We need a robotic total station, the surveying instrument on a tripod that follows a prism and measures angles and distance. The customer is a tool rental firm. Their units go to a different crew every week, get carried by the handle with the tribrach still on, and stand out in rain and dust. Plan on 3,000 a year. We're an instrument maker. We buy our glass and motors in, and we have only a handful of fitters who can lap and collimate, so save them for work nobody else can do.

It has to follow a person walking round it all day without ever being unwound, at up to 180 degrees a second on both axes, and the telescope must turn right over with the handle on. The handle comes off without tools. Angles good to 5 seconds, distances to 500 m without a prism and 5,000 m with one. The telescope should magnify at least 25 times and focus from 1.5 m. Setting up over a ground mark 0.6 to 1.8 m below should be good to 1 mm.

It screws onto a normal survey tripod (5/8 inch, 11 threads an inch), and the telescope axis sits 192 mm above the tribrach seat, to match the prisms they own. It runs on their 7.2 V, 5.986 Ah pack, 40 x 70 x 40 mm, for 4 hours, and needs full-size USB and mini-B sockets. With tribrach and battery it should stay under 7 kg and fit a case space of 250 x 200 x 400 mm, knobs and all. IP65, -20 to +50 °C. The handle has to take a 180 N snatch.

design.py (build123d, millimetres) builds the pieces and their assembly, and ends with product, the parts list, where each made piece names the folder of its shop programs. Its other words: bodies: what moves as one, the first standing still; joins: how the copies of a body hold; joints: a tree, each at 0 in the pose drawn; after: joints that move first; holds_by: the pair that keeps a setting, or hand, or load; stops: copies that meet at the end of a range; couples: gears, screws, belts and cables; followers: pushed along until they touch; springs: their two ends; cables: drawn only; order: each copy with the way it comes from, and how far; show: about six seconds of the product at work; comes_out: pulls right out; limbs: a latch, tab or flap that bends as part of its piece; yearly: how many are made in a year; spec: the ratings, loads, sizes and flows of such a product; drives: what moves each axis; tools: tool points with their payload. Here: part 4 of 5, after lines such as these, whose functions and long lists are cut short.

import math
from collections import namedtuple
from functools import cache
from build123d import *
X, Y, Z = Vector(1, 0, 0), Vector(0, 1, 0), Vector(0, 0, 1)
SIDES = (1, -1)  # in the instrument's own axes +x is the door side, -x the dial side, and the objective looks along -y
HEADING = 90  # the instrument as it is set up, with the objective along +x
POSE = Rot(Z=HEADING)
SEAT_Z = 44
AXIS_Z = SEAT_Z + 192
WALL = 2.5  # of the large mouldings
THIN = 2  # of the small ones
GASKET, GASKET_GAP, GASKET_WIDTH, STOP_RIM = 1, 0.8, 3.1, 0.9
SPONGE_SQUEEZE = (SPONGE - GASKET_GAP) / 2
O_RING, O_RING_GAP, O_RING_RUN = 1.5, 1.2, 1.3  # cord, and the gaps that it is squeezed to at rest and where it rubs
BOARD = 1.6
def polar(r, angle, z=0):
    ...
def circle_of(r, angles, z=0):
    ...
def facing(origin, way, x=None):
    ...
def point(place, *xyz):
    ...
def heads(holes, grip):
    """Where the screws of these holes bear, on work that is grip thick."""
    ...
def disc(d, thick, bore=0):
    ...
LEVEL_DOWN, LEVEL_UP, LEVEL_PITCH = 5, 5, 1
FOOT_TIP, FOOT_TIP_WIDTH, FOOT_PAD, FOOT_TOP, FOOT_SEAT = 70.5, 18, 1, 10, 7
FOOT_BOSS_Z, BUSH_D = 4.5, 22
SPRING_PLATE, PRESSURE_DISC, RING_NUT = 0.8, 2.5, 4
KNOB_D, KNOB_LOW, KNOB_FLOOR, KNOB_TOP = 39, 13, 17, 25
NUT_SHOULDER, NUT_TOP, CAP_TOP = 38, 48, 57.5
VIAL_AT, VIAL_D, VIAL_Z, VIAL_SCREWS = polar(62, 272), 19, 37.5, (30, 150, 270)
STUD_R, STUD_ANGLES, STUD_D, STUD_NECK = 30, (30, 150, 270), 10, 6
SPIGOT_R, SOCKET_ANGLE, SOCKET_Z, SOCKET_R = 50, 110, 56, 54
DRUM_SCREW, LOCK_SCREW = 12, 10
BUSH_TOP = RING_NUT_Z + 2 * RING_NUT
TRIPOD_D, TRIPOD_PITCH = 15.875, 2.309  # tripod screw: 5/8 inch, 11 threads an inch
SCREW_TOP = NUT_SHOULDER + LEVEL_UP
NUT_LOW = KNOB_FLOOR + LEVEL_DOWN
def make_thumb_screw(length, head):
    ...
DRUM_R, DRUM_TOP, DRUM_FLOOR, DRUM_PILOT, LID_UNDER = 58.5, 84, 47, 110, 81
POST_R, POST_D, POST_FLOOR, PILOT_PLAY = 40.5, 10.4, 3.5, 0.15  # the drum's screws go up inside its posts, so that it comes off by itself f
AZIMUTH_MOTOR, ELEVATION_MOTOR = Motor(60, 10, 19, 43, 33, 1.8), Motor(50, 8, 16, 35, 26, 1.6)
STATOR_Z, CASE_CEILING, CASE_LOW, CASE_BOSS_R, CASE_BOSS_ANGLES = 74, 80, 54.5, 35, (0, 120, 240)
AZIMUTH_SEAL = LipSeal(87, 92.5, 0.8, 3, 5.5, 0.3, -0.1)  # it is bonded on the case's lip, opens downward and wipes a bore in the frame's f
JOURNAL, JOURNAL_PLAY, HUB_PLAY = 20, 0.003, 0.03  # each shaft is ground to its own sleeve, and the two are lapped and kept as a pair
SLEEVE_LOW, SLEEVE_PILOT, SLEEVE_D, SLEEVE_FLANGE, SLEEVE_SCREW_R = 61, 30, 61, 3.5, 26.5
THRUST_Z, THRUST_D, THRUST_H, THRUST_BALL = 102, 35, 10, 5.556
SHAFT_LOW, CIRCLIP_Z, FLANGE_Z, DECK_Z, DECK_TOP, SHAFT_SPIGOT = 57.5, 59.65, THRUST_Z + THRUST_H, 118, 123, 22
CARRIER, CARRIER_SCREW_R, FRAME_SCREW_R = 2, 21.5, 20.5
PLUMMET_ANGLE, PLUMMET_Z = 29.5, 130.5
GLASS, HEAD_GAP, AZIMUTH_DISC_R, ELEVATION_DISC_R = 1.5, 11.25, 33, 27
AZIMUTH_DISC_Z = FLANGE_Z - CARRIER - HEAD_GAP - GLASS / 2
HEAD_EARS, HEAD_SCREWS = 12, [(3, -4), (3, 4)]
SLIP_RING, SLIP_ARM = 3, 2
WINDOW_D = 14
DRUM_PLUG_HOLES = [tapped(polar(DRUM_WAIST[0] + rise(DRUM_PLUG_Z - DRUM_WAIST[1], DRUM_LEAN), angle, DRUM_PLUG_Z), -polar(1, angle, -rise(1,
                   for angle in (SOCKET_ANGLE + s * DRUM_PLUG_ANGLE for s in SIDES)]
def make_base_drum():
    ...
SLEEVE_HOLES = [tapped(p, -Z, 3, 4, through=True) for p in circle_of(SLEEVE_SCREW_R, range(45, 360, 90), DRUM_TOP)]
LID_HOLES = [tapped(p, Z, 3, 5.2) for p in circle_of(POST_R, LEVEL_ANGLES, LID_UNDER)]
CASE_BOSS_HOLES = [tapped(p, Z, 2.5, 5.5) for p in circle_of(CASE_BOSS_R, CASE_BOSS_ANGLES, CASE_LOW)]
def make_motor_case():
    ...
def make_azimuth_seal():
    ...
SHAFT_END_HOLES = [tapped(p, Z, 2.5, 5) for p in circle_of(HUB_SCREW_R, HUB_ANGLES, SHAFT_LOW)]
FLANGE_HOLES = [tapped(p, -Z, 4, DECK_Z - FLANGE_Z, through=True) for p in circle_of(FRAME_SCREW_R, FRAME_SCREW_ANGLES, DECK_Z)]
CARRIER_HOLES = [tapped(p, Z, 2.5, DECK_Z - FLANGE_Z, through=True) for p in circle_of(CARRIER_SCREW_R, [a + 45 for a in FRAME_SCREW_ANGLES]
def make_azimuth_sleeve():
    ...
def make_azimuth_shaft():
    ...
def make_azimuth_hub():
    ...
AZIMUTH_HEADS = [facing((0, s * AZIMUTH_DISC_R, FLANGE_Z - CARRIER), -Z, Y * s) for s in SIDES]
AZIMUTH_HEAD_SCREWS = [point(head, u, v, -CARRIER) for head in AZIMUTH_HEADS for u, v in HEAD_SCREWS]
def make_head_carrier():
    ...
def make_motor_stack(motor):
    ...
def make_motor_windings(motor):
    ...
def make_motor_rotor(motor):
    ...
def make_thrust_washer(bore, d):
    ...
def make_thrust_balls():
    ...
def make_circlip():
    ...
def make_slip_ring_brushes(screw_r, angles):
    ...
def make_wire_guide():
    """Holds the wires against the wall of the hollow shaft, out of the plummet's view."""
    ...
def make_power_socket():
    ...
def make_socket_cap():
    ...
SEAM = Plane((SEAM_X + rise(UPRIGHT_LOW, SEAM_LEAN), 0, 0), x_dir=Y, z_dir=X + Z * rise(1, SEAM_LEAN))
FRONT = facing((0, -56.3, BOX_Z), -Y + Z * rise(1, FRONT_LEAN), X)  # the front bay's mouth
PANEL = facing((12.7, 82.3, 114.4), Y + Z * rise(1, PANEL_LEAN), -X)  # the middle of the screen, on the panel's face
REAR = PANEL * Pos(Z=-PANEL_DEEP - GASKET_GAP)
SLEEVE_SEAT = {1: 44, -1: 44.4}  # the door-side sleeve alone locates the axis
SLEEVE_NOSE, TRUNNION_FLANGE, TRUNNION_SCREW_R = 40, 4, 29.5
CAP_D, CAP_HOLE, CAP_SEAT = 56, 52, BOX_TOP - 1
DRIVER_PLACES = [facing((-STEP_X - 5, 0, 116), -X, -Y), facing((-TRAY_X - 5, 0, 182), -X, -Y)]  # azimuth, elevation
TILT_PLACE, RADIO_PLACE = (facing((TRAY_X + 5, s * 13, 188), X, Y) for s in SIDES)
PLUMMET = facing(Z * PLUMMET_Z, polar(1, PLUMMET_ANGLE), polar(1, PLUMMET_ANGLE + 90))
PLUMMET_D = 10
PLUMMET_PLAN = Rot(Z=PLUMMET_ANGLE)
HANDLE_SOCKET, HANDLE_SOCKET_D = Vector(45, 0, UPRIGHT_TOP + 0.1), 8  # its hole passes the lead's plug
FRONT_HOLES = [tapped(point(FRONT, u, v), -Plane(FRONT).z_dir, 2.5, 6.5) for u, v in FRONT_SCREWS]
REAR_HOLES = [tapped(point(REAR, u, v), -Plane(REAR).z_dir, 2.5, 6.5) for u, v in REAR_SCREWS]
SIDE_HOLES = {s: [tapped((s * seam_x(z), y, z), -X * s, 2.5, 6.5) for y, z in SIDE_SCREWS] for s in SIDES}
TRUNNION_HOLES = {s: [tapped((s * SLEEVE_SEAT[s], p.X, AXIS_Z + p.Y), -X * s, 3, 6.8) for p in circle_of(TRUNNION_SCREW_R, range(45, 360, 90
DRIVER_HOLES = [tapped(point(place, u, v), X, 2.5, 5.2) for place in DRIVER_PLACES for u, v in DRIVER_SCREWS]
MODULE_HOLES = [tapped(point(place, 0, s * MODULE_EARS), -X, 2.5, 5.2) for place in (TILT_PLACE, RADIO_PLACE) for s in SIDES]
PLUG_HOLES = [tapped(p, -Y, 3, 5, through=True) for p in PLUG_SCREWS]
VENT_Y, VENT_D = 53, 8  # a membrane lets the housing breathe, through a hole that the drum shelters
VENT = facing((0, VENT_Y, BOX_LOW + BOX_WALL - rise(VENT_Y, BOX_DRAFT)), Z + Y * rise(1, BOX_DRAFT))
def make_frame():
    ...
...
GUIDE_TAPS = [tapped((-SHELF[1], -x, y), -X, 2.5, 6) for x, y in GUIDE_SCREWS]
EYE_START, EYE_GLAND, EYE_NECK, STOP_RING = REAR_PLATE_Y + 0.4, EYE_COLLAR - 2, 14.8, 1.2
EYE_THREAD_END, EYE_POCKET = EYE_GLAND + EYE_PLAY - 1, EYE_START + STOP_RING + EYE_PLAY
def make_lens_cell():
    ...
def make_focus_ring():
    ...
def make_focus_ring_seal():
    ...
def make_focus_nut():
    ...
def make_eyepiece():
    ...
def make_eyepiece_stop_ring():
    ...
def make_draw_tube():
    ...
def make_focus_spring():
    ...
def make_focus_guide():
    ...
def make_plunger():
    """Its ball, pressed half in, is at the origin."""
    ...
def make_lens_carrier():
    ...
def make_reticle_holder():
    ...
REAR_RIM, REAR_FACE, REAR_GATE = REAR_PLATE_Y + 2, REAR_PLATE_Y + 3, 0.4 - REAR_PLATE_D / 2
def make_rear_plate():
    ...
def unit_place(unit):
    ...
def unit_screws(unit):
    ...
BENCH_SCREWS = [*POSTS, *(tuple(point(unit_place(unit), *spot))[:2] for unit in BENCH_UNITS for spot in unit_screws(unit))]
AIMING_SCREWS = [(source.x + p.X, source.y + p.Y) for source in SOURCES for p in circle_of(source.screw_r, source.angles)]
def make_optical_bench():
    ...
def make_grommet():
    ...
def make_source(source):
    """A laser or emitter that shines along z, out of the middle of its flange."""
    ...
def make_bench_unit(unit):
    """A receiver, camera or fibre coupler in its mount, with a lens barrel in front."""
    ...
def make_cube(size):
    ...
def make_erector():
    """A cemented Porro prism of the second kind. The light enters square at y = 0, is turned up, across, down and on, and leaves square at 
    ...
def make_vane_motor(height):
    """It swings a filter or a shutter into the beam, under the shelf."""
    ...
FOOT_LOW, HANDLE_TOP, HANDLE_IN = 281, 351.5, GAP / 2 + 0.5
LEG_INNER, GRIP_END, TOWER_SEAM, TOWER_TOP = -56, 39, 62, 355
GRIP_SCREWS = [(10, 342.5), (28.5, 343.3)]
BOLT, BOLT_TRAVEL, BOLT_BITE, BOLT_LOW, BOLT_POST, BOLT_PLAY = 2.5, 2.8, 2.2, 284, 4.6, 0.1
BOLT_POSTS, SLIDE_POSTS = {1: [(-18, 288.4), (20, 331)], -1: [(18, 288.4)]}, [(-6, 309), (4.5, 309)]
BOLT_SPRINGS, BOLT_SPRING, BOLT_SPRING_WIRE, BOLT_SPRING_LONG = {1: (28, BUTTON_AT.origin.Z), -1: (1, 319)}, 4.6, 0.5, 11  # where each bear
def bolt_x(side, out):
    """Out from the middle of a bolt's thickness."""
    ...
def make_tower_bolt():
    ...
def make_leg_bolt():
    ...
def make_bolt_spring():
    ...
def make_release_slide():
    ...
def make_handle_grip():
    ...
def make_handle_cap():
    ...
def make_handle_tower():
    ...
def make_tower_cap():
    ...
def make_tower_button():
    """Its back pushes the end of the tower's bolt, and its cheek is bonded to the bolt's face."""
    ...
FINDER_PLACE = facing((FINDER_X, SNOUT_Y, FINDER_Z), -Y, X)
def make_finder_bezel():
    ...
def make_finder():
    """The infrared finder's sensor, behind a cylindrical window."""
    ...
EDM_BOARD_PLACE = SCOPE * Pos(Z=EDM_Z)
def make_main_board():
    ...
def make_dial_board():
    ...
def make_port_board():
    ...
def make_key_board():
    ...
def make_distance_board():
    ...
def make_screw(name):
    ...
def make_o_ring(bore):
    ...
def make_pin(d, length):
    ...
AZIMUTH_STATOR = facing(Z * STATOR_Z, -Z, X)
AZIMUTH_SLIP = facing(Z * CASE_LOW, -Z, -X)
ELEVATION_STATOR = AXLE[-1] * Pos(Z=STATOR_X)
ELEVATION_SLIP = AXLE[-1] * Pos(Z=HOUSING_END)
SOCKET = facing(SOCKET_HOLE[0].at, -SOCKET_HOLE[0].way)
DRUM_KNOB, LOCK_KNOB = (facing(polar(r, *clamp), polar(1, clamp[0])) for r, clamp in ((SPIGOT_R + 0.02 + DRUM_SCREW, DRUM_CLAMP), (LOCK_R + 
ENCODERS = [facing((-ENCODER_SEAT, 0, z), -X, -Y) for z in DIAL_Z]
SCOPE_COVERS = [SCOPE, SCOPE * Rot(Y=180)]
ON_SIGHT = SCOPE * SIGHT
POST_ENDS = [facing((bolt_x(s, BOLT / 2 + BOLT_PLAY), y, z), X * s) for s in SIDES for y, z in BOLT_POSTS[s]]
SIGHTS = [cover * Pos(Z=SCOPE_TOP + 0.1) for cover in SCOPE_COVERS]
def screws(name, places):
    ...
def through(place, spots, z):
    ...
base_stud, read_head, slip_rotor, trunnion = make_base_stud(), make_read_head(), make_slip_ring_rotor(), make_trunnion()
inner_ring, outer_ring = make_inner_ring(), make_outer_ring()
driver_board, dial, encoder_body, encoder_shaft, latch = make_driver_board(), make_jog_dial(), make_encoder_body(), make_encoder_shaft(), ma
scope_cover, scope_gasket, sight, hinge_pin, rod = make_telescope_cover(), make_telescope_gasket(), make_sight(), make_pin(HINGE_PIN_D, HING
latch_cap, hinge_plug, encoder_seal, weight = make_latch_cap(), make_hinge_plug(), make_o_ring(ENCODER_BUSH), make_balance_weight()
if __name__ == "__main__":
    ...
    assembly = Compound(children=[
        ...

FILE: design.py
        POSE * DRUM_KNOB * make_thumb_screw(DRUM_SCREW, 9),  # Drum knob-1
        POSE * LOCK_KNOB * make_thumb_screw(LOCK_SCREW, 4),  # Lock knob-1
        POSE * make_base_drum(),  # Base drum-1
        *[POSE * Pos(p) * base_stud for p in circle_of(STUD_R, STUD_ANGLES)],  # Base stud
        POSE * Pos(Z=DRUM_FLOOR - 1) * disc(WINDOW_D, 1),  # Plummet window-1
        POSE * SOCKET * make_power_socket(),  # Power socket-1
        POSE * SOCKET * make_socket_cap(),  # Socket cap-1
        *screws("ISO7045 M2.5x4", heads(DRUM_PLUG_HOLES, 0)),  # Drum plug screw
        POSE * make_motor_case(),  # Motor case-1
        POSE * facing(Z * (DRUM_TOP + AZIMUTH_SEAL.leg), -Z) * make_azimuth_seal(),  # Azimuth seal-1
        *screws("ISO4762 M3x8", heads(LID_HOLES, POST_FLOOR + 0.5) + heads(SLEEVE_HOLES, SLEEVE_FLANGE)),  # Case screw
        *[POSE * place * disc(7, 0.5, 3.2) for place in heads(LID_HOLES, POST_FLOOR)],  # Drum sealing washer
        POSE * make_azimuth_sleeve(),  # Azimuth sleeve-1
        POSE * Pos(Z=AZIMUTH_DISC_Z) * disc(2 * AZIMUTH_DISC_R, GLASS, 40),  # Azimuth encoder disc-1
        POSE * Pos(Z=THRUST_Z) * make_thrust_washer(JOURNAL + 1, THRUST_D),  # Thrust bearing housing washer-1
        POSE * Pos(Z=THRUST_Z + THRUST_H / 2) * make_thrust_balls(),  # Thrust bearing balls-1
        POSE * facing(Z * FLANGE_Z, -Z, X) * make_thrust_washer(JOURNAL, THRUST_D - 0.2),  # Thrust bearing shaft washer-1
        POSE * make_azimuth_shaft(),  # Azimuth shaft-1
        *[POSE * PLUMMET_PLAN * Pos(Z=z) * make_wire_guide() for z in (SHAFT_LOW + 1, DECK_Z - 2)],  # Wire guide
        POSE * Pos(Z=CIRCLIP_Z) * make_circlip(),  # Retaining ring-1
        POSE * make_azimuth_hub(),  # Azimuth hub-1
        POSE * AZIMUTH_STATOR * make_motor_stack(AZIMUTH_MOTOR),  # Azimuth stator-1
        POSE * AZIMUTH_STATOR * make_motor_windings(AZIMUTH_MOTOR),  # Azimuth windings-1
        POSE * AZIMUTH_STATOR * make_motor_rotor(AZIMUTH_MOTOR),  # Azimuth rotor-1
        POSE * AZIMUTH_SLIP * slip_rotor,  # Azimuth slip ring-1
        POSE * AZIMUTH_SLIP * make_slip_ring_brushes(CASE_BOSS_R, [180 - a for a in CASE_BOSS_ANGLES]),  # Azimuth brushes-1
        *screws("ISO4762 M2.5x6", heads(CASE_BOSS_HOLES, SLIP_ARM)),  # Brush screw
        *screws("ISO4762 M2.5x10", heads(SHAFT_END_HOLES, SHAFT_LOW - CASE_LOW + SLIP_RING)),  # Azimuth hub screw
        POSE * Pos(Z=FLANGE_Z - CARRIER) * make_head_carrier(),  # Head carrier-1
        *screws("ISO4762 M2.5x6", heads(CARRIER_HOLES, CARRIER)),  # Carrier screw
        *[POSE * place * read_head for place in AZIMUTH_HEADS + ELEVATION_HEADS],  # Encoder read head
        *screws("ISO4762 M2.5x6", [*map(Pos, AZIMUTH_HEAD_SCREWS), *(head * Pos(0, s * HEAD_EARS, 2) for head in ELEVATION_HEADS for s in SIDES)]),  # Read head screw
        POSE * make_frame(),  # Frame-1
        POSE * VENT * disc(VENT_D, 0.3),  # Vent membrane-1
        POSE * make_plummet_holder(),  # Plummet holder-1
        *screws("ISO4762 M4x30", heads(FLANGE_HOLES, HOLDER_TOP - DECK_Z)),  # Frame screw
        POSE * PLUMMET * make_plummet_tube(),  # Plummet tube-1
        POSE * Pos(Z=HOLDER_TOP + O_RING_GAP / 2) * make_o_ring(17),  # Prism cushion-1
        POSE * PLUMMET_PLAN * make_prism_mount(),  # Prism mount-1
        *screws("ISO7045 M2.5x8", heads(MOUNT_TAPS, O_RING_GAP + MOUNT_FLANGE)),  # Plummet adjusting screw
        POSE * PLUMMET * facing(Z * PRISM / 2, -Z, -Y) * make_prism(PRISM),  # Plummet prism-1
        POSE * PLUMMET * Pos(Z=PLUMMET_LENS_AT) * make_lens(7, 2.2, 0.1, 0.2),  # Plummet objective-1
        POSE * PLUMMET * Pos(Z=SLIDE_SEAT) * make_slide_spring(),  # Slide spring-1
        POSE * PLUMMET * make_reticle_slide(),  # Reticle slide-1
        POSE * PLUMMET * heads(SLIDE_HOLES, -0.1)[1] * make_screw("ISO4026 M2x3"),  # Slide key-1
        POSE * PLUMMET * Pos(Z=PLUMMET_RETICLE_AT) * disc(MARK_D, 1.5),  # Plummet reticle-1
        *screws("ISO4026 M3x6", heads(TUBE_SCREW_HOLES, PLUMMET_Z + PLUMMET_D / 2 + 6 - HOLDER_TOP)),  # Plummet set screw
        POSE * PLUMMET * make_plummet_boot(),  # Plummet boot-1
        POSE * PLUMMET * Pos(Z=PLUMMET_RING_AT) * make_plummet_ring(),  # Plummet ring-1
        POSE * PLUMMET * Pos(Z=PLUMMET_EYE_AT) * make_plummet_eyepiece(),  # Plummet eyepiece-1
        POSE * PLUMMET * Pos(Z=PLUMMET_RING_AT) * heads(RING_STOP_HOLE, -0.05)[0] * make_screw("ISO4026 M2x10"),  # Ring stop screw-1
        POSE * PLUMMET * Pos(Z=PLUMMET_EYE_AT) * heads(EYE_STOP_HOLE, -0.05)[0] * make_screw("ISO4026 M2x4"),  # Eyepiece stop screw-1
        POSE * PLUMMET * Pos(Z=PLUMMET_END - 2) * make_lens(9, 1, 0.9),  # Plummet eye lens-1
        POSE * Pos(Z=CAP_SEAT) * make_centre_cap(),  # Centre cap-1
        POSE * Pos(HANDLE_SOCKET) * make_handle_socket(),  # Handle socket-1
        *[POSE * AXLE[s] * trunnion for s in SIDES],  # Trunnion
        *screws("ISO4762 M2.5x8", [SCOPE * place for s in SIDES for place in heads(CHASSIS_TRUNNION_HOLES[s], 3.5)]),  # Trunnion screw
        *[POSE * AXLE[s] * Pos(Z=SLEEVE_SHOULDER) * inner_ring for s in SIDES],  # Trunnion bearing inner ring
        *[POSE * AXLE[s] * Pos(Z=SLEEVE_SHOULDER) * outer_ring for s in SIDES],  # Trunnion bearing outer ring
        POSE * AXLE[-1] * Pos(Z=BEARING_END) * make_wave_washer(BEARING_SPRING),  # Wave washer-1
        POSE * AXLE[1] * make_trunnion_sleeve(),  # Trunnion sleeve-1
        POSE * AXLE[-1] * Pos(Z=SLEEVE_SEAT[-1] - SLEEVE_SEAT[1]) * make_motor_sleeve(),  # Motor sleeve-1
        *screws("ISO10642 M3x10", heads(TRUNNION_HOLES[1] + TRUNNION_HOLES[-1], TRUNNION_FLANGE)),  # Sleeve screw
        POSE * AXLE[1] * make_disc_hub(),  # Disc hub-1
        POSE * AXLE[1] * Pos(Z=ELEVATION_DISC_X) * disc(2 * ELEVATION_DISC_R, GLASS, 30),  # Elevation encoder disc-1
        *screws("ISO4762 M2.5x8", [AXLE[1] * place for place in heads(DISC_HUB_HOLES, 0)]),  # Disc hub screw
        POSE * AXLE[-1] * make_motor_housing(),  # Motor housing-1
        POSE * AXLE[-1] * make_elevation_hub(),  # Elevation hub-1
        POSE * ELEVATION_STATOR * make_motor_stack(ELEVATION_MOTOR),  # Elevation stator-1
        POSE * ELEVATION_STATOR * make_motor_windings(ELEVATION_MOTOR),  # Elevation windings-1
        POSE * ELEVATION_STATOR * make_motor_rotor(ELEVATION_MOTOR),  # Elevation rotor-1
        POSE * ELEVATION_SLIP * slip_rotor,  # Elevation slip ring-1
        POSE * ELEVATION_SLIP * make_slip_ring_brushes(HOUSING_SCREW_R, HOUSING_ANGLES),  # Elevation brushes-1
        *screws("ISO4762 M2.5x30", [AXLE[-1] * place for place in heads(HOUSING_HOLES, SLIP_ARM)]),  # Housing screw
        *screws("ISO4762 M2.5x25", [AXLE[-1] * place for place in heads(ELEVATION_HUB_HOLES, SLIP_RING)]),  # Elevation hub screw
        POSE * TILT_PLACE * make_module(15),  # Tilt sensor-1
        POSE * RADIO_PLACE * make_module(6),  # Radio module-1
        *[POSE * place * driver_board for place in DRIVER_PLACES],  # Motor driver board
        *screws("ISO7045 M2.5x6", heads(MODULE_HOLES + DRIVER_HOLES, BOARD)),  # Module screw
        *screws("ISO7045 M3x6", heads(PLUG_HOLES, 0)),  # Plug screw
        POSE * make_dial_cover(),  # Dial cover-1
        POSE * Rot(Z=180) * SEAM.location * Pos(Z=-SPONGE_SQUEEZE) * make_dial_side_gasket(),  # Dial side gasket-1
        POSE * facing((-DIAL_BOARD_X, TRIGGER.y, TRIGGER.z), -X, -Y) * make_trigger_key(),  # Trigger key-1
        POSE * facing((-DIAL_BOARD_X, POWER_KEY.y, POWER_KEY.z), -X, -Y) * make_power_key(),  # Power key-1
        POSE * DIAL_BOARD_PLACE * make_dial_board(),  # Dial board-1
        *[POSE * place * encoder_body for place in ENCODERS],  # Dial encoder body
        *[POSE * place * Pos(Z=(ENCODER_LEAD + ENCODER_GLAND) / 2) * encoder_seal for place in ENCODERS],  # Encoder seal
        *[POSE * place * encoder_shaft for place in ENCODERS],  # Dial encoder shaft
        *[POSE * place * Pos(Z=DIAL_SEAT - ENCODER_SEAT - 0.2) * dial for place in ENCODERS],  # Jog dial
        *screws("TAPPING 2.2x6.5", [facing((BOARD - DIAL_BOARD_X, u, DIAL_BOARD_Z + v), X) for u, v in DIAL_BOARD_SCREWS]),  # Dial board screw
        POSE * make_door_cover(),  # Door cover-1
        POSE * SEAM.location * Pos(Z=-SPONGE_SQUEEZE) * make_door_side_gasket(),  # Door side gasket-1
        *screws("ISO7045 M2.5x8", heads(SIDE_HOLES[1] + SIDE_HOLES[-1] + FRONT_HOLES, GASKET_GAP + WELL_FLOOR) + heads(REAR_HOLES, GASKET_GAP + THIN)),  # Cover screw
        POSE * make_battery_door(),  # Battery door-1
        POSE * make_port_door(),  # Port door-1
        *[POSE * Pos(LATCH_X, 0, door.latch_z) * latch for door in DOORS],  # Door latch
        *[POSE * facing((DOOR_X - WALL, (LATCH_Y + KEEPER_Y + BARB) / 2, door.latch_z), -X, Y) * latch_cap for door in DOORS],  # Latch cap
        *[POSE * Pos(HINGE_X, HINGE_Y, door.hinge_z + (s * KNUCKLE_LONG - HINGE_PIN) / 2) * hinge_pin for door in DOORS for s in SIDES],  # Hinge pin
        *[POSE * facing((SEAT_BOSS_X, HINGE_Y, door.hinge_z + s * HINGE_SEAT), X, Y * s) * hinge_plug for door in DOORS for s in SIDES],  # Hinge plug
        POSE * facing(X * DOOR_X, X, Y) * make_battery_seal(),  # Battery seal-1
        POSE * facing(X * DOOR_X, X, Y) * make_port_seal(),  # Port seal-1
        POSE * facing((BATTERY_X, *BATTERY_AT), X, Y) * make_battery(),  # Battery-1
        *[POSE * facing((GRIP_X, BATTERY_AT[0] - s * GRIP_CHANNEL, BATTERY_AT[1]), Z * s, X) * make_battery_grip() for s in SIDES],  # Battery grip
        POSE * facing((BATTERY_X, BATTERY_AT[0], CONTACT_Z), X, Y) * make_battery_contacts(),  # Battery contacts-1
        POSE * PORT_BOARD_PLACE * make_port_board(),  # Port board-1
        *screws("TAPPING 2.2x6.5", [place * Rot(X=180) for place in through(PORT_BOARD_PLACE, PORT_BOARD_SCREWS, 0)]),  # Port board screw
        POSE * Pos(ANTENNA_AT) * make_antenna(),  # Antenna-1
        POSE * FRONT_PLACE * make_front_cover(),  # Front cover-1
        POSE * FRONT * Pos(Z=-SPONGE_SQUEEZE) * make_front_gasket(),  # Front gasket-1
        POSE * MAIN_BOARD_PLACE * make_main_board(),  # Main board-1
        *screws("TAPPING 2.2x6.5", through(MAIN_BOARD_PLACE, MAIN_BOARD_SCREWS, BOARD)),  # Main board screw
        POSE * PANEL * make_panel_back(),  # Panel back-1
        POSE * REAR * Pos(Z=-SPONGE_SQUEEZE) * make_panel_gasket(),  # Panel gasket-1
        POSE * PANEL * Pos(*COMPUTER_AT, COMPUTER_Z + BOARD) * make_computer(),  # Computer module-1
        *screws("TAPPING 2.2x6.5", through(PANEL * Pos(*COMPUTER_AT), COMPUTER_SCREWS, COMPUTER_Z + 2 * BOARD)),  # Computer screw
        POSE * PANEL * Pos(Z=-PANEL_SPLIT - SPONGE_SQUEEZE) * make_panel_seal(),  # Panel seal-1
        POSE * PANEL * make_panel_front(),  # Panel front-1
        POSE * PANEL * Pos(Z=-THIN) * make_screen(),  # Touch screen-1
        POSE * PANEL * make_keypad(),  # Keypad-1
        POSE * KEY_BOARD_PLACE * make_key_board(),  # Key board-1
        *screws("TAPPING 2.2x6.5", [place * Rot(X=180) for place in through(KEY_BOARD_PLACE, KEY_BOARD_SCREWS, 0)]),  # Key board screw
        *screws("TAPPING 2.2x9.5", through(PANEL, PANEL_SCREWS, -WELL_FLOOR)),  # Panel screw
        POSE * PANEL * facing((STYLUS_TIP, *STYLUS_AT), X) * make_stylus(),  # Stylus-1
        POSE * SCOPE * make_telescope_chassis(),  # Telescope chassis-1
        POSE * ON_SIGHT * make_lens_cell(),  # Lens cell-1
        POSE * ON_SIGHT * Pos(Z=WINDOW_Y) * disc(WINDOW, 2),  # Front window-1
        POSE * ON_SIGHT * Pos(Z=WINDOW_Y + 2) * Rot(Z=90) * make_prism(PRISM),  # Beam prism-1
        POSE * ON_SIGHT * make_optic(FRONT_LENS),  # Front lens-1

        POSE * ON_SIGHT * make_optic(OBJECTIVE),  # Objective lens-1
        POSE * SCOPE * Pos(0, SPLITTER_Y, SHELF[1]) * make_cube(SPLITTER),  # Beam splitter-1
        *[POSE * SCOPE * Pos(x, y, SHELF[0]) * make_pin(2, 6) for x, y in GUIDE_DOWELS],  # Guide dowel
        POSE * FOCUS_GUIDE_PLACE * make_focus_guide(),  # Focus guide-1
        *screws("ISO4762 M2.5x8", [FOCUS_GUIDE_PLACE * place for place in heads(GUIDE_TAPS, SHELF[1] - SHELF[0])]),  # Guide screw
        POSE * SCOPE * Pos(0, PLUNGER_Y, DRAW_TUBE.outside[-1][0] / 2) * make_plunger(),  # Plunger-1
        POSE * SCOPE * Pos(Y=FOCUS_GUIDE_Y[1]) * make_erector(),  # Erecting prism-1
        POSE * ON_SIGHT * make_draw_tube(),  # Draw tube-1
        POSE * ON_SIGHT * Pos(Z=CARRIER_Y) * make_lens_carrier(),  # Lens carrier-1
        POSE * ON_SIGHT * make_optic(FOCUSING_LENS),  # Focusing lens-1
        POSE * ON_SIGHT * make_focus_nut(),  # Focus nut-1
        *[POSE * ON_SIGHT * Pos(x, -z) * rod for x, z in RODS],  # Focus rod
        *[POSE * ON_SIGHT * Pos(x, -z, CARRIER_BACK) * make_focus_spring() for x, z in RODS],  # Focus spring
        *screws("ISO7045 M2x8", [SCOPE * facing((x, CARRIER_Y, z), -Y) for x, z in RODS]),  # Focus rod screw
        POSE * ON_SIGHT * make_focus_ring(),  # Focus ring-1
        *[POSE * ON_SIGHT * facing(Z * y, way) * make_focus_ring_seal() for y, way in ((FOCUS_SEAL_HEEL, -Z), (REAR_RIM - FOCUS_SEAL.leg - 0.1, Z))],  # Focus ring seal
        POSE * ON_SIGHT * make_rear_plate(),  # Rear plate-1
        *[POSE * SCOPE * place * disc(5, 0.3, 2.2) for place in heads(REAR_PLATE_HOLES, 3)],  # Rear sealing washer
        *screws("ISO7045 M2x8", [SCOPE * place for place in heads(REAR_PLATE_HOLES, 3.3)]),  # Rear plate screw
        POSE * ON_SIGHT * Pos(X=EYE_X) * make_eyepiece(),  # Eyepiece-1
        POSE * ON_SIGHT * Pos(EYE_X, 0, EYE_GLAND + 1.2) * make_o_ring(EYE_THREAD),  # Eyepiece seal-1
        POSE * ON_SIGHT * Pos(X=EYE_X) * make_eyepiece_stop_ring(),  # Eyepiece stop ring-1
        POSE * ON_SIGHT * Pos(Z=RETICLE_SEAT) * make_reticle_holder(),  # Reticle holder-1
        *screws("ISO7045 M2x6", [SCOPE * place for place in heads(RETICLE_HOLES, RETICLE_Y - RETICLE_SEAT)]),  # Reticle screw
        POSE * ON_SIGHT * Pos(EYE_X, 0, RETICLE_Y) * disc(RETICLE_D, 1.5),  # Reticle-1
        POSE * ON_SIGHT * Pos(X=EYE_X) * make_optic(FIELD_LENS),  # Field lens-1
        POSE * ON_SIGHT * Pos(X=EYE_X) * make_optic(MIDDLE_LENS),  # Middle lens-1
        POSE * ON_SIGHT * Pos(X=EYE_X) * make_optic(EYE_LENS),  # Eye lens-1
        POSE * SCOPE * Pos(Z=BENCH_Z - BENCH) * make_optical_bench(),  # Optical bench-1
        *[POSE * place * make_grommet() for place in through(SCOPE, LEAD_WAYS, BENCH_Z - BENCH)],  # Bench grommet
        POSE * SCOPE * Pos(LASER.x, LASER.y, SOURCE_Z) * make_source(LASER),  # Ranging laser-1
        POSE * SCOPE * Pos(EMITTER.x, EMITTER.y, SOURCE_Z) * make_source(EMITTER),  # Tracker emitter-1
        POSE * SCOPE * unit_place(RECEIVER) * make_bench_unit(RECEIVER),  # Ranging receiver-1
        POSE * SCOPE * unit_place(CAMERA) * make_bench_unit(CAMERA),  # Tracker camera-1
        POSE * SCOPE * unit_place(COUPLER) * make_bench_unit(COUPLER),  # Reference coupler-1
        *[POSE * place * make_o_ring(2) for place in through(SCOPE, AIMING_SCREWS, SOURCE_Z + O_RING_GAP / 2)],  # Beam cushion
        *screws("ISO7045 M2x6", [SCOPE * facing((x, y, SOURCE_Z - SOURCE_FLANGE), -Z) for x, y in AIMING_SCREWS]),  # Aiming screw
        *[POSE * SCOPE * Pos(source.x, source.y, BENCH_Z) * Rot(Z=source.turn) * make_prism(PRISM) for source in SOURCES],  # Turning prism
        POSE * SCOPE * Pos(0, BEAM_Y, BENCH_Z) * Rot(Z=-90) * make_prism(PRISM),  # Folding mirror-1
        POSE * SCOPE * Pos(0, SPLITTER_Y, BENCH_Z) * make_cube(12),  # Sensor splitter-1
        POSE * SCOPE * Pos(0, COMBINER_Y, BENCH_Z) * make_cube(6),  # Beam combiner-1
        POSE * SCOPE * FILTER_MOTOR * make_vane_motor(12.3),  # Filter motor-1
        POSE * SCOPE * SHUTTER_MOTOR * make_vane_motor(13.1),  # Shutter motor-1
        *screws("ISO7045 M2x6", [SCOPE * facing((x, y, BENCH_Z - BENCH), -Z) for x, y in BENCH_SCREWS]),  # Bench screw
        POSE * EDM_BOARD_PLACE * make_distance_board(),  # Distance board-1
        *screws("ISO7045 M2x6", through(SCOPE, POSTS, EDM_Z + BOARD)),  # Distance board screw
        *[POSE * place * scope_gasket for place in SCOPE_COVERS],  # Telescope gasket
        *[POSE * place * scope_cover for place in SCOPE_COVERS],  # Telescope cover
        *screws("ISO7045 M2x8", [screw for cover in SCOPE_COVERS for screw in through(cover, SCOPE_COVER_SCREWS, SCOPE_SCREW_Z)]),  # Telescope screw
        *[POSE * place * weight for place in through(SCOPE, WEIGHTS, WEIGHT_TOP)],  # Balance weight
        POSE * SCOPE * make_guide_light(),  # Guide light-1
        POSE * SCOPE_COVERS[0] * NOSE * make_guide_light_plate(),  # Guide light plate-1
        POSE * SCOPE_COVERS[1] * NOSE * make_nose_plate(),  # Nose plate-1
        *[POSE * place * sight for place in SIGHTS],  # Sight
        *screws("TAPPING 2.2x6.5", [place * Pos(s * SIGHT_SCREW[0], s * SIGHT_SCREW[1], 1.2) for place in SIGHTS for s in SIDES]),  # Sight screw
        POSE * make_handle_grip(),  # Handle grip-1
        POSE * make_handle_cap(),  # Handle cap-1
        POSE * make_handle_tower(),  # Handle tower-1
        POSE * Pos(HANDLE_SOCKET.X, 0, FOOT_LOW) * make_handle_contacts(),  # Handle contacts-1
        POSE * make_tower_cap(),  # Tower cap-1
        POSE * make_tower_button(),  # Tower button-1
        POSE * facing(X * bolt_x(1, -BOLT / 2), X, Y) * make_tower_bolt(),  # Tower bolt-1
        POSE * facing(X * bolt_x(-1, BOLT / 2), X, Y) * make_leg_bolt(),  # Leg bolt-1
        POSE * make_release_slide(),  # Release slide-1
        *[POSE * facing((bolt_x(s, 0), *BOLT_SPRINGS[s]), -Y * s) * make_bolt_spring() for s in SIDES],  # Bolt spring
        *[POSE * place * disc(6, 0.5, 2.7) for place in POST_ENDS],  # Bolt washer
        *screws("TAPPING 2.2x6.5", [place * Pos(Z=0.5) for place in POST_ENDS]),  # Bolt screw
        *screws("TAPPING 2.2x6.5", [facing((bolt_x(-1, BOLT / 2), y, z), -X) for y, z in SLIDE_POSTS]),  # Slide screw
        POSE * FINDER_PLACE * make_finder_bezel(),  # Finder bezel-1
        POSE * FINDER_PLACE * make_finder(),  # Finder sensor-1
        *screws("TAPPING 2.9x9.5", [facing((GRIP_END + THIN, y, z), X) for y, z in GRIP_SCREWS]),  # Grip screw
    ])


# ---------------------------------------------------------------- product
BLACK, DARK, GREY, BLUE = "#202123", "#434547", "#66686b", "#2f4a6b"
DIE_CAST, ALUMINIUM, PLASTIC, STAINLESS = "aluminium A380", "aluminium 6061-T6", "PC-ABS", "stainless steel 303"
PIECES, COUNT, BODIES = {}, {}, {}


def piece(name, body, entry, count=1):
    """body: the one that carries all copies, or one for each."""
    bodies = [body] * count if isinstance(body, str) else body
    PIECES[name], COUNT[name] = entry, len(bodies)
    for k, carrier in enumerate(bodies, 1):
        BODIES.setdefault(carrier, []).append(f"{name}-{k}")


def made(name, body, material, finish, count=1, **more):
    piece(name, body, {"folder": name.lower().replace(" ", "_"), "material": material, "finish": finish, **more}, count)


def bought(name, body, what, material, finish, grams, count=1, **more):
    piece(name, body, {"bought": what, "material": material, "finish": finish, "grams": grams, **more}, count)


def standard(name, body, what, count=1, finish="stainless steel"):
    piece(name, body, {"bought": what, "finish": finish}, count)


def glass(name, body, what, grams, finish="clear glass", count=1):
    bought(name, body, what, "glass", finish, grams, count)


def optic(name, body, lens, grams, finish="clear glass"):
    kind = ("singlet lens", "cemented doublet", "cemented triplet")[len(lens.thick) - 1]
    radii, thick = (" / ".join(map(str, sizes)) for sizes in (lens.radii, lens.thick))
    glass(name, body, f"{kind} {lens.d} mm, coated, {lens.glasses}, radii {radii}, thick {thick}", grams, finish)


def thread(male, d, pitch, start, end, at=(0, 0)):
    return {"male": male, "d": d, "pitch": pitch, "from": [*at, start], "to": [*at, end]}


def every(name, *numbers):
    return [f"{name}-{k}" for k in numbers or range(1, COUNT[name] + 1)]


def put(names, way=None, travel=30, **more):
    copies = [copy for name in ([names] if isinstance(names, str) else names) for copy in (every(name) if name in COUNT else [name])]
    return {"put": copies, **({"from": way, "travel": travel} if way else {}), **more}


def each(name, ways, travel=15):
    return [put(copy, way, travel) for copy, way in zip(every(name), ways)]


def group(name, way, travel, *steps):
    return [{"group": name, "steps": list(steps)}, put("@" + name, way, travel)]


def posed(entry):
    """Turns every vector in an entry from the instrument's axes to its heading."""
    if isinstance(entry, Vector):
        return [round(v, 4) + 0 for v in entry.rotate(Axis.Z, HEADING)]
    if isinstance(entry, dict):
        return {key: posed(value) for key, value in entry.items()}
    return [posed(item) for item in entry] if isinstance(entry, (list, tuple)) else entry


def joined(how, *pairs):
    return [[a, b, how] for first, second in pairs for a, b in zip(*(every(n) if n in COUNT else [n] * 9 for n in (first, second)))]


SCREWS, DIALS, DOOR_BODIES = ["screw 1", "screw 2", "screw 3"], ["upper dial", "lower dial"], ["battery door", "port door"]
BOLTS = {1: "tower bolt", -1: "leg bolt"}

made("Foot plate", "foot", DIE_CAST, BLACK + " paint")
made("Tripod bush", "foot", STAINLESS, "stainless steel", threads=[thread(True, BUSH_D, 1, FOOT_TOP - 2, BUSH_TOP), thread(False, TRIPOD_D, TRIPOD_PITCH, 2, BUSH_TOP)])
made("Spring plate", "foot", "spring steel", BLACK + " paint", flexible=True)
made("Pressure disc", "foot", "structural steel S355", BLACK + " paint")
made("Ring nut", "foot", STAINLESS, "stainless steel", 2, threads=[thread(False, BUSH_D, 1, 0, RING_NUT)])
made("Levelling screw", SCREWS, STAINLESS, "stainless steel", threads=[thread(True, 8, LEVEL_PITCH, KNOB_FLOOR + 2, SCREW_TOP)])
made("Levelling knob", SCREWS, "PA6-GF30", BLACK + " plastic")
standard("Stop screw", SCREWS, "ISO7380 M5x6")  # with thread lock, as are the base studs and all screws of the two axes
made("Levelling nut", "tribrach", "brass C360", "nickel", 3, threads=[thread(False, 8, LEVEL_PITCH, NUT_LOW + 4, NUT_SHOULDER)])
made("Screw cap", "tribrach", "rubber EPDM", "black rubber", 3)
made("Tribrach body", "tribrach", DIE_CAST, BLACK + " paint")
standard("Nut set screw", "tribrach", "ISO4026 M3x3", 6, "black zinc flake")
standard("Level cushion", "tribrach", "ORING 15x1.5", finish="black rubber")
bought("Circular level", "tribrach", f"circular level vial 10 arcmin, in a mount of {VIAL_D}", "aluminium and glass", "#8d958a plastic", 9, threads=[thread(False, 2, 0.4, 0, 5, (p.X, p.Y)) for p in circle_of(6.5, VIAL_SCREWS)])
standard("Level screw", "tribrach", "ISO7045 M2x8", 3)
bought("Lock spring", "tribrach", "wave spring washer for bearing 6204, stainless, 46.6 x 39.2 x 0.6, 3.85 high, 90 N at 2.1", "stainless steel 301", "stainless steel", 2.37, 2, flexible=True)
made("Lock plate", "lock", "stainless steel 304", "stainless steel")
made("Lock grip", "lock", "PA6-GF30", BLACK + " plastic")
made("Lock cover", "tribrach", "PA6-GF30", DARK + " plastic")
standard("Lock cover screw", "tribrach", "ISO7045 M2.5x6", 3)
for name, length, head, grams in (("Drum knob", DRUM_SCREW, 9, 4), ("Lock knob", LOCK_SCREW, 4, 2.5)):
    bought(name, name.lower(), f"knurled thumb screw M4 x {length}, head 17 x {head}", "stainless steel, polyamide head", BLACK + " plastic", grams, threads=[thread(True, 4, 0.7, -length, 0)])
made("Base drum", "base", DIE_CAST, BLACK + " paint")
made("Base stud", "base", STAINLESS, "stainless steel", 3, threads=[thread(True, 5, 0.8, SEAT_Z + 1.6, SEAT_Z + 7)])
glass("Plummet window", "base", "plane window 14 x 1", 0.4)
bought("Power socket", "base", "circular panel socket, 6 poles, 12 V 3 A, M10 x 0.75, IP67", "brass", "nickel", 6, threads=[thread(True, 10, 0.75, -7, 0)])
bought("Socket cap", "base", "dust cap for the circular socket", "rubber EPDM", "black rubber", 1)
standard("Drum plug screw", "base", "ISO7045 M2.5x4", 2)  # with thread sealant
made("Motor case", "base", DIE_CAST, "aluminium")
made("Azimuth seal", "base", "rubber EPDM", "black rubber")
standard("Case screw", "base", "ISO4762 M3x8", 7)
standard("Drum sealing washer", "base", "NYLON M3", 3, "black plastic")
made("Azimuth sleeve", "base", "alloy steel 42CrMo4", "ground steel")
glass("Azimuth encoder disc", "base", "absolute encoder disc 66 x 40, chrome on glass", 8, "chrome")
THRUST = "thrust ball bearing 51104, 20 x 35 x 10"
bought("Thrust bearing housing washer", "base", THRUST, "bearing steel 100Cr6", "ground steel", 14.4)
bought("Thrust bearing balls", "alidade", THRUST, "bearing steel 100Cr6", "bright steel", 9.8)  # the cage turns at half the alidade's speed
bought("Thrust bearing shaft washer", "alidade", THRUST, "bearing steel 100Cr6", "ground steel", 14.8)
made("Azimuth shaft", "alidade", "alloy steel 42CrMo4", "ground steel")
bought("Retaining ring", "alidade", "shaft circlip DIN 471 20 x 1.2, groove 19 x 1.3", "spring steel", "blackened steel", 1.3, flexible=True)
made("Wire guide", "alidade", "silicone", "black rubber", 2)
made("Azimuth hub", "alidade", ALUMINIUM, "aluminium")
for axis, fixed, moving, motor, torque, grams in (("Azimuth", "base", "alidade", AZIMUTH_MOTOR, 0.5, (67.9, 70, 53.6)), ("Elevation", "alidade", "telescope", ELEVATION_MOTOR, 0.25, (39.6, 43, 32.5))):
    what = f"frameless torque motor {motor.d} x {motor.stack}, bore {motor.bore}, {torque} N m, 7.2 V winding"
    bought(axis + " stator", fixed, what, "laminated silicon steel", "steel", grams[0])
    bought(axis + " windings", fixed, what, "copper, potted", "copper", grams[1])
    bought(axis + " rotor", moving, what, "steel ring with neodymium magnets", "nickel", grams[2])
    what = f"flat slip ring for the {axis.lower()} axis, bore 10, 8 tracks of 3 A"
    bought(axis + " slip ring", moving, what, "glass epoxy, gold-plated tracks", "gold", 6)
    bought(axis + " brushes", fixed, what, "PBT, gold wire brushes", "black plastic", 8)
standard("Brush screw", "base", "ISO4762 M2.5x6", 3)
standard("Azimuth hub screw", "alidade", "ISO4762 M2.5x10", 3)
made("Head carrier", "alidade", "aluminium 5052-H32", "aluminium")
standard("Carrier screw", "alidade", "ISO4762 M2.5x6", 4)
bought("Encoder read head", "alidade", "absolute encoder read head, LED and line sensor, 5 V", "PPS and glass", "black plastic", 7, 4, threads=[thread(False, 2.5, 0.45, 0, 5.5, spot) for spot in HEAD_SCREWS])
standard("Read head screw", "alidade", "ISO4762 M2.5x6", 8)
made("Frame", "alidade", DIE_CAST, DARK + " paint")
bought("Vent membrane", "alidade", f"self-adhesive vent membrane {VENT_D} mm, ePTFE, IP67", "ePTFE on polyester", "white plastic", 0.02)
made("Plummet holder", "alidade", ALUMINIUM, "black anodised")
standard("Frame screw", "alidade", "ISO4762 M4x30", 4)
made("Plummet tube", "alidade", "brass C360", "brass", threads=[thread(True, PLUMMET_D, PLUMMET_THREAD, PLUMMET_RING_AT - RING_NECK - 1.5, TUBE_GROOVE[0])])
standard("Prism cushion", "alidade", "ORING 17x1.5", finish="black rubber")
made("Prism mount", "alidade", ALUMINIUM, "black anodised")
standard("Plummet adjusting screw", "alidade", "ISO7045 M2.5x8", 3)
glass("Plummet prism", "alidade", "right-angle prism 6", 0.3)
glass("Plummet objective", "alidade", "achromatic doublet 7 mm, f 36 mm", 0.3)
made("Slide spring", "alidade", "stainless steel 304", "stainless steel")
made("Reticle slide", "plummet slide", STAINLESS, "ground steel")
standard("Slide key", "alidade", "ISO4026 M2x3")  # with thread lock
glass("Plummet reticle", "plummet slide", f"etched reticle {MARK_D} x 1.5", 0.07)
standard("Plummet set screw", "alidade", "ISO4026 M3x6", 2)
standard("Ring stop screw", "plummet ring", "ISO4026 M2x10", finish="black zinc flake")  # with thread lock, as is the next
standard("Eyepiece stop screw", "plummet eyepiece", "ISO4026 M2x4", finish="black zinc flake")
made("Plummet boot", "alidade", "rubber EPDM", "black rubber")
made("Plummet ring", "plummet ring", ALUMINIUM, "black anodised",
     threads=[thread(False, PLUMMET_D, PLUMMET_THREAD, -RING_NECK, RING_STOP_AT - 1.2), thread(True, PLUMMET_D, PLUMMET_THREAD, SPIGOT_GROOVE, RING_SPIGOT_END)])
made("Plummet eyepiece", "plummet eyepiece", ALUMINIUM, "black anodised", threads=[thread(False, PLUMMET_D, PLUMMET_THREAD, 0, 8)])
glass("Plummet eye lens", "plummet eyepiece", "singlet lens 9 mm, plano-convex, f 12 mm", 0.3, "#1c5f8c plastic")
made("Centre cap", "alidade", "rubber EPDM", DARK + " plastic")
bought("Handle socket", "alidade", "sealed spring contact socket, 4 poles, 8 mm, IP67", "PBT, gold-plated bronze", "black plastic", 1)
made("Trunnion", "telescope", STAINLESS, "stainless steel", 2)
standard("Trunnion screw", "telescope", "ISO4762 M2.5x8", 8)
BEARING = "sealed ball bearing 6804-2RS, stainless, P5, 20 x 32 x 7"
bought("Trunnion bearing inner ring", "telescope", BEARING, "stainless steel 420", "ground steel", 9, 2)
bought("Trunnion bearing outer ring", "alidade", BEARING, "stainless steel 420", "ground steel", 9, 2)
bought("Wave washer", "alidade", "wave spring washer for bearing 6201, 31.6 x 26.4 x 0.4, 50 N", "spring steel", "bright steel", 0.744, flexible=True)
made("Trunnion sleeve", "alidade", ALUMINIUM, "black anodised")
made("Motor sleeve", "alidade", ALUMINIUM, "black anodised")
standard("Sleeve screw", "alidade", "ISO10642 M3x10", 8)
made("Disc hub", "telescope", ALUMINIUM, "aluminium")
glass("Elevation encoder disc", "telescope", "absolute encoder disc 54 x 30, chrome on glass", 6, "chrome")
standard("Disc hub screw", "telescope", "ISO4762 M2.5x8", 3)
made("Motor housing", "alidade", ALUMINIUM, "aluminium")
made("Elevation hub", "telescope", ALUMINIUM, "aluminium")
standard("Housing screw", "alidade", "ISO4762 M2.5x30", 4)
standard("Elevation hub screw", "telescope", "ISO4762 M2.5x25", 3)
bought("Tilt sensor", "alidade", "two-axis liquid tilt sensor, 6 arcmin, 5 V", "aluminium and glass", "aluminium", 22)
bought("Radio module", "alidade", "2.4 GHz radio module, 3.3 V 0.5 W, shielded", "FR4, tinned steel", "tin", 6)
made("Motor driver board", "alidade", "FR4", "green", 2)
standard("Module screw", "alidade", "ISO7045 M2.5x6", 12)
standard("Plug screw", "alidade", "ISO7045 M3x6", 2)
made("Dial cover", "alidade", PLASTIC, GREY + " plastic")
made("Dial side gasket", "alidade", "foam", "black rubber")
made("Trigger key", "alidade", "silicone", "#e8571c plastic")
made("Power key", "alidade", "silicone", "#c0281e plastic")
made("Dial board", "alidade", "FR4", "green")
ENCODER = "incremental dial encoder EC11, 20 pulses, flatted shaft 6 x 15 with its own seal"
bought("Dial encoder body", "alidade", ENCODER, "zinc steel", "zinc steel", 4, 2)
standard("Encoder seal", "alidade", "ORING 7x1.5", 2, "black rubber")
bought("Dial encoder shaft", DIALS, ENCODER, "aluminium", "aluminium", 1.05)
made("Jog dial", DIALS, PLASTIC, "#2c2d2f plastic")
standard("Dial board screw", "alidade", "TAPPING 2.2x6.5", 4)
made("Door cover", "alidade", PLASTIC, GREY + " plastic")
made("Door side gasket", "alidade", "foam", "black rubber")
standard("Cover screw", "alidade", "ISO7045 M2.5x8", 20, "black zinc flake")
made("Battery door", "battery door", PLASTIC, GREY + " plastic")
made("Port door", "port door", PLASTIC, GREY + " plastic")
made("Door latch", DOOR_BODIES, PLASTIC, DARK + " plastic")
made("Latch cap", "alidade", PLASTIC, GREY + " plastic", 2)
standard("Hinge pin", [body for body in DOOR_BODIES for _ in SIDES], "ISO2338 2x12")
made("Hinge plug", "alidade", "silicone", "black rubber", 4)
made("Battery seal", "alidade", "foam", "black rubber")  # soft closed-cell EPDM (ASTM D1056 2A1, 20 kPa at 25%), self-adhesive, as is the next
made("Port seal", "alidade", "foam", "black rubber")
bought("Battery", "battery", "lithium-ion battery pack 7.2 V 5.986 Ah, 40 x 70 x 40, with protection and thermistor", "PC case, lithium-ion cells", "black plastic", 220)
made("Battery grip", "alidade", "rubber EPDM", "black rubber", 2)
bought("Battery contacts", "alidade", "spring contact block for the battery, 3 poles, 5 A", "PBT, gold-plated bronze", "black plastic", 2)
made("Port board", "alidade", "FR4", "green")
standard("Port board screw", "alidade", "TAPPING 2.2x6.5", 4)
bought("Antenna", "alidade", "stub antenna 2.4 GHz", "TPU sheath, brass", BLACK + " plastic", 8)
made("Front cover", "alidade", PLASTIC, BLUE + " plastic")
made("Front gasket", "alidade", "foam", "black rubber")
made("Main board", "alidade", "FR4", "green")
standard("Main board screw", "alidade", "TAPPING 2.2x6.5", 4)
made("Panel back", "alidade", PLASTIC, "#2c2d2f plastic")
made("Panel gasket", "alidade", "foam", "black rubber")
bought("Computer module", "alidade", "embedded computer module, 1 GB, wireless LAN, 5 V 2 W", "FR4", "green", 22)
standard("Computer screw", "alidade", "TAPPING 2.2x6.5", 4)
made("Panel seal", "alidade", "foam", "black rubber")
made("Panel front", "alidade", PLASTIC, "#2c2d2f plastic")
bought("Touch screen", "alidade", "4.3 inch TFT display with resistive touch panel, 5 V 1.2 W", "glass, steel frame", "#9db7c4 plastic", 62)
made("Keypad", "alidade", "silicone", "#9a9c9e plastic")
made("Key board", "alidade", "FR4", "green")
standard("Key board screw", "alidade", "TAPPING 2.2x6.5", 4)
standard("Panel screw", "alidade", "TAPPING 2.2x9.5", 6)
bought("Stylus", "alidade", "touch screen stylus 5 x 90", "acetal", "#2c2d2f plastic", 3)
made("Telescope chassis", "telescope", DIE_CAST, "#37393b paint")
made("Lens cell", "telescope", ALUMINIUM, "black anodised")
glass("Front window", "telescope", "plane window 39 x 2, coated", 6, "blue glass")
glass("Beam prism", "telescope", "right-angle prism 6, silvered", 0.3, "chrome")
optic("Front lens", "telescope", FRONT_LENS, 14.8, "#1478d2 plastic")
optic("Objective lens", "telescope", OBJECTIVE, 69)
glass("Beam splitter", "telescope", "dichroic beam splitter cube 24", 35)
glass("Erecting prism", "telescope", "cemented Porro prism of the second kind, aperture and offset 10.5, glass path 42", 5.8)
standard("Guide dowel", "telescope", "ISO2338 2x6", 2)
made("Focus guide", "telescope", ALUMINIUM, "black anodised")
standard("Guide screw", "telescope", "ISO4762 M2.5x8", 2)
bought("Plunger", "telescope", "spring-loaded thrust piece M4 x 9 with ball, steel, 6.5 N as set", "steel", "blackened steel", 0.7, threads=[thread(True, 4, 0.7, 0.4, 9.4)])
made("Draw tube", "focusing lens", "brass C360", "brass")
made("Lens carrier", "focusing lens", "aluminium 5052-H32", "black anodised")
optic("Focusing lens", "focusing lens", FOCUSING_LENS, 1.6)
made("Focus nut", "focusing lens", "brass C360", "brass", threads=[thread(True, FOCUS_THREAD, FOCUS_PITCH, NUT_FROM, NUT_TO)])
made("Focus rod", "focusing lens", STAINLESS, "stainless steel", 2)
made("Focus spring", "telescope", "stainless steel 304", "stainless steel", 2)
standard("Focus rod screw", "focusing lens", "ISO7045 M2x8", 2)
made("Focus ring", "focus ring", ALUMINIUM, "black anodised", threads=[thread(False, FOCUS_THREAD, FOCUS_PITCH, TAIL_Y + GLAND, REAR_PLATE_Y - 0.1)])
made("Focus ring seal", "telescope", "silicone", "black rubber", 2)
made("Rear plate", "telescope", PLASTIC, "#2c2d2f plastic", threads=[thread(False, EYE_THREAD, EYE_PITCH, EYE_POCKET, EYE_GLAND, (EYE_X, 0))])
standard("Rear sealing washer", "telescope", "NYLON M2", 2, "black plastic")
standard("Rear plate screw", "telescope", "ISO7045 M2x8", 2)
made("Eyepiece", "eyepiece", ALUMINIUM, "black anodised", threads=[thread(True, EYE_THREAD, EYE_PITCH, EYE_START + STOP_RING, EYE_THREAD_END)])
standard("Eyepiece seal", "telescope", "ORING 16x1.5", finish="black rubber")
made("Eyepiece stop ring", "eyepiece", "brass C360", "brass")
made("Reticle holder", "telescope", "aluminium 5052-H32", "black anodised")
standard("Reticle screw", "telescope", "ISO7045 M2x6", 2)
glass("Reticle", "telescope", "etched reticle 10 x 1.5", 0.3)
optic("Field lens", "eyepiece", FIELD_LENS, 0.75)
optic("Middle lens", "eyepiece", MIDDLE_LENS, 2.2)
optic("Eye lens", "eyepiece", EYE_LENS, 1.85, "#1c3f6c plastic")
made("Optical bench", "telescope", "aluminium 5052-H32", "black anodised")
bought("Bench grommet", "telescope", f"cable grommet for a hole of {SOURCE_HOLE} in a panel of {BENCH}, bore 2", "silicone", "black rubber", 0.05, len(LEAD_WAYS))
bought("Ranging laser", "telescope", "collimated laser module 690 nm, class 3R, modulated at 75 MHz, 5 V, flanged", "brass and glass", "brass", 8)
bought("Tracker emitter", "telescope", "infrared emitter module, 5 V, flanged", "brass and glass", "brass", 5)
for name, unit, what, grams in (
        ("Ranging receiver", RECEIVER, "avalanche photodiode receiver module with mixer and fibre port, 5 V", 9), ("Tracker camera", CAMERA, "infrared camera module, 5 V", 12)):
    bought(name, "telescope", what, "aluminium and glass", "aluminium", grams, threads=[thread(False, 2, 0.4, 0, 4.8, spot) for spot in unit_screws(unit)])
bought("Reference coupler", "telescope", "fibre coupler with solenoid shutter, 5 V", "aluminium and glass", "aluminium", 2)
standard("Beam cushion", "telescope", "ORING 2x1.5", len(AIMING_SCREWS), "black rubber")
standard("Aiming screw", "telescope", "ISO7045 M2x6", len(AIMING_SCREWS))
glass("Turning prism", "telescope", "right-angle prism 6", 0.3, count=len(SOURCES))
glass("Folding mirror", "telescope", "right-angle mirror 6", 0.3, "chrome")
glass("Sensor splitter", "telescope", "dichroic prism cube 12, with two exits", 4.4)
glass("Beam combiner", "telescope", "dichroic beam splitter cube 6", 0.5)
for vane in ("filter", "shutter"):  # their vanes are drawn at rest
    bought(vane.capitalize() + " motor", "telescope", f"10 mm stepper with its {vane} vane and driver, 5 V", "steel", "zinc steel", 5)
standard("Bench screw", "telescope", "ISO7045 M2x6", len(BENCH_SCREWS))
made("Distance board", "telescope", "FR4", "green")
standard("Distance board screw", "telescope", "ISO7045 M2x6", 4)
made("Telescope gasket", "telescope", "silicone", "black rubber", 2)
made("Telescope cover", "telescope", PLASTIC, GREY + " plastic", 2)
standard("Telescope screw", "telescope", "ISO7045 M2x8", 8, "black zinc flake")
made("Balance weight", "telescope", "brass C360", "brass", 2)
bought("Guide light", "telescope", "guide light unit, red 626 nm and green 524 nm LEDs, 5 V", "acrylic", "#1478d2 plastic", 5)
made("Guide light plate", "telescope", PLASTIC, DARK + " plastic")
made("Nose plate", "telescope", PLASTIC, DARK + " plastic")
bought("Sight", "telescope", "sighting collimator 6 x 34", "zinc and glass", BLACK + " plastic", 4, 2)
standard("Sight screw", "telescope", "TAPPING 2.2x6.5", 4, "black zinc flake")
for name in ("Handle grip", "Handle cap", "Handle tower", "Tower cap"):
    made(name, "handle", "PA6-GF30", BLACK + " plastic")
made("Tower button", "tower bolt", PLASTIC, GREY + " plastic")
made("Tower bolt", "tower bolt", "stainless steel 304", "stainless steel")
made("Leg bolt", "leg bolt", "stainless steel 304", "stainless steel")
made("Release slide", "leg bolt", "PA6-GF30", BLACK + " plastic")
made("Bolt spring", "handle", "stainless steel 304", "stainless steel", 2)
standard("Bolt washer", "handle", "ISO7089 M2.5", 3)
standard("Bolt screw", "handle", "TAPPING 2.2x6.5", 3)
standard("Slide screw", "leg bolt", "TAPPING 2.2x6.5", 2)
made("Finder bezel", "handle", PLASTIC, BLUE + " plastic")
bought("Finder sensor", "handle", "infrared direction sensor with cylindrical window, 5 V", "PC", "#101012 plastic", 10)
bought("Handle contacts", "handle", "contact pad block, 4 poles", "PBT, gold-plated bronze", "black plastic", 1)
standard("Grip screw", "handle", "TAPPING 2.9x9.5", 2)

FORWARD, OUTWARD, PLUMMET_WAY = Plane(FRONT).z_dir, Plane(PANEL).z_dir, Plane(PLUMMET).z_dir
STOP_WAY = point(PLUMMET, *polar(1, STOP_ANGLE)) - PLUMMET.position
DIOPTRE = 360 * EYE_PLAY / EYE_PITCH

TELESCOPE_ORDER = [
    put("Telescope chassis"), put("Guide dowel", Z, 50),
    *group("focusing unit", Z, 50, put("Focus guide"), put("Erecting prism", Y, 10),
           *group("draw tube", -Y, 20, put("Draw tube"), put("Focusing lens", -Y, 10), put("Lens carrier", -Y, 10)), put("Plunger", Z, 10)),
    put("Guide screw", -Z, 30), put("Focus spring", Z, 30), *group("focus drive", Y, 50, put("Focus nut"), put("Focus rod", -Y, 10)), put("Focus rod screw", -Y, 12), put("Beam splitter", Z, 50),
    *group("objective", -Y, 45, put("Lens cell"), put("Front window", Y, 35), put("Beam prism", Y, 35), put("Front lens", Y), put("Objective lens", Y)),
    put("Focus ring seal-1", Y, 15), put("Focus ring", Y, 15), *group("reticle", Y, 10, put("Reticle holder"), put("Reticle", Y, 10)), put("Reticle screw", Y, 12),
    *group("rear plate", Y, 15, put("Rear plate"), put("Focus ring seal-2", -Y, 10), put("Eyepiece seal", Y, 10),
           *group("eyepiece", Y, 15, put("Eyepiece"), put("Eye lens", -Y, 20), put("Middle lens", -Y, 10), put("Field lens", -Y, 10)), put("Eyepiece stop ring", -Y, 10)),
    put("Rear sealing washer", Y, 15), put("Rear plate screw", Y, 15),
    *group("bench", -Z, 30, put("Optical bench"), put("Bench grommet", Z, 10), put("Beam cushion", -Z, 10), put(["Ranging laser", "Tracker emitter"], -Z, 10), put("Aiming screw", -Z, 25),
           put(["Ranging receiver", "Tracker camera", "Reference coupler", "Turning prism", "Folding mirror", "Sensor splitter", "Beam combiner"], Z, 20),
           put("Filter motor", Z, 20), put("Shutter motor", Z, 20), put(every("Bench screw")[4:], -Z, 10)),
    put(every("Bench screw")[:4], -Z, 10), put("Distance board", Z, 10), put("Distance board screw", Z, 10),
    *each("Telescope gasket", (Z, -Z), 20),
    *group("top cover", Z, 40, put("Telescope cover-1"), put("Balance weight", -Z, 35), put("Guide light", -Y), put("Guide light plate", -Y, 10), put("Sight-1", Z, 10), put(every("Sight screw", 1, 2), Z, 10)),
    *group("bottom cover", -Z, 40, put("Telescope cover-2"), put("Nose plate", -Y, 10), put("Sight-2", -Z, 10), put(every("Sight screw", 3, 4), -Z, 10)),
    put(every("Telescope screw")[:4], Z, 40), put(every("Telescope screw")[4:], -Z, 40)]

INSTRUMENT_ORDER = [
    put("Motor case"), put("Azimuth sleeve", Z), put(every("Case screw")[3:], Z), put("Azimuth encoder disc", Z, 15),
    put(["Thrust bearing housing washer", "Thrust bearing balls"], Z, 10),
    # The thrust bearing comes apart: its shaft washer is pressed onto the bare shaft, whose flange lies on the anvil, so no force goes through the balls.
    *group("shaft", Z, 65, put("Azimuth shaft"), put("Thrust bearing shaft washer", -Z, 60), *each("Wire guide", (-Z, Z), 10), put("Head carrier", -Z, 60), put("Carrier screw", -Z, 60)),
    put("Retaining ring", -Z, 15), put("Azimuth hub", -Z), put(["Azimuth stator", "Azimuth windings", "Azimuth rotor"], -Z),
    put(["Azimuth slip ring", "Azimuth brushes"], -Z, 10), put(["Brush screw", "Azimuth hub screw"], -Z, 15),
    *group("drum", -Z, 45, put("Base drum"), put("Base stud", -Z, 15), put("Plummet window", Z, 45), put("Power socket", polar(1, SOCKET_ANGLE), 15), put("Socket cap", polar(1, SOCKET_ANGLE), 10),
           *each("Drum plug screw", [-hole.way for hole in DRUM_PLUG_HOLES], 8)),
    put("Drum sealing washer", -Z, 50), put(every("Case screw")[:3], -Z, 50), put("Encoder read head-1", Y), put("Encoder read head-2", -Y), put(every("Read head screw")[:4], Z, 15),
    put("Azimuth seal", Z, 45), put("Frame", Z, 45), put("Vent membrane", path=[Z * 2, Y * 30]), put("Plummet holder", Z, 180), put("Frame screw", Z, 180),
    *group("plummet", PLUMMET_WAY, 100, put("Plummet tube"), put("Plummet objective", -PLUMMET_WAY, 70), put("Slide spring", PLUMMET_WAY, 35),
           *group("plummet slide", PLUMMET_WAY, 25, put("Reticle slide"), put("Plummet reticle", PLUMMET_WAY, 10)), put("Slide key", Plane(PLUMMET).x_dir, 8)),
    put("Plummet set screw", Z, 170), put("Prism cushion", Z, 160), *group("prism", Z, 175, put("Prism mount"), put("Plummet prism", -Z, 10)), put("Plummet adjusting screw", Z, 165),
    put("Centre cap", Z, 145), put("Handle socket", Z, 20),
    *group("telescope", Z, 130, *TELESCOPE_ORDER),
    *each("Trunnion", (X, -X), 50), put(every("Trunnion screw")[:4], X, 50), put(every("Trunnion screw")[4:], -X, 50),
    *(put([f"Trunnion bearing inner ring-{k}", f"Trunnion bearing outer ring-{k}"], X * s, 40) for k, s in enumerate(SIDES, 1)), put("Wave washer", -X, 35),
    put("Trunnion sleeve", X, 45), put("Motor sleeve", -X, 45), put(every("Sleeve screw")[:4], X, 40), put(every("Sleeve screw")[4:], -X, 40),
    *group("disc", X, 25, put("Disc hub"), put("Elevation encoder disc", X, 10)), put("Disc hub screw", X, 25),
    *(step for k, s in ((3, 1), (4, -1)) for step in (  # each head is slid onto the disc from below, swung up to its place and screwed down
        put(f"Encoder read head-{k}", turn={"at": Z * AXIS_Z, "axis": -X * s, "angle": 90}, path=[-Z * 9, X * 35]), put(every("Read head screw", 2 * k - 1, 2 * k), X, 35))),
    put("Motor housing", -X), put("Elevation hub", -X), put(["Elevation stator", "Elevation windings", "Elevation rotor"], -X),
    put(["Elevation slip ring", "Elevation brushes"], -X, 10), put(["Housing screw", "Elevation hub screw"], -X, 35),
    put(["Tilt sensor", "Radio module"], X, 35), put(every("Module screw")[:4], X, 40), put("Motor driver board", -X, 35), put(every("Module screw")[4:], -X, 40), put("Plug screw", Y, 10),
    # The main board's leads are plugged in with the front cover held off, and their slack is drawn through into the open uprights.
    put("Front gasket", FORWARD, 10), *group("front", FORWARD, 15, put("Front cover"), put("Main board", -FORWARD, 10), put("Main board screw", -FORWARD, 10)), put(every("Cover screw")[12:16], FORWARD, 20),
    put("Dial side gasket", -X, 25),
    *group("dial side", -X, 25, put("Dial cover"), put(["Trigger key", "Power key", "Encoder seal"], X, 35),
           *group("dial board", X, 35, put("Dial board"), put(["Dial encoder body", "Dial encoder shaft"], -X, 10)), put("Dial board screw", X, 35), put("Jog dial", -X, 15)),
    put(every("Cover screw")[6:12], -X, 40),
    put("Door side gasket", X, 45),
    *group("door side", X, 65, put("Door cover"), put("Latch cap", -X, 20), put("Battery contacts", -X, 10), put("Port board", -X, 25), put("Port board screw", -X, 25),
           put("Battery grip", X, 25), put(["Battery seal", "Port seal"], X, 20),
           put("Battery", X, 45), put(every("Cover screw")[2:6], X, 25),  # these go in once the cover is on, with the doors swung open
           *group("battery door", X, 20, put("Battery door"), put("Door latch-1", X, 20)), *group("port door", X, 20, put("Port door"), put("Door latch-2", X, 20)),
           put(every("Hinge pin", 1, 3), path=[Z * 6.5, -X * 25]), put(every("Hinge pin", 2, 4), path=[-Z * 6.5, -X * 25]), put("Hinge plug", -X, 25)),
    put(every("Cover screw")[:2], X, 40),
    put("Plummet boot", PLUMMET_WAY, 60), put("Plummet ring", PLUMMET_WAY, 20), put("Ring stop screw", STOP_WAY, 12),
    *group("plummet eyepiece", PLUMMET_WAY, 15, put("Plummet eyepiece"), put("Plummet eye lens", PLUMMET_WAY, 10)), put("Eyepiece stop screw", STOP_WAY, 8),
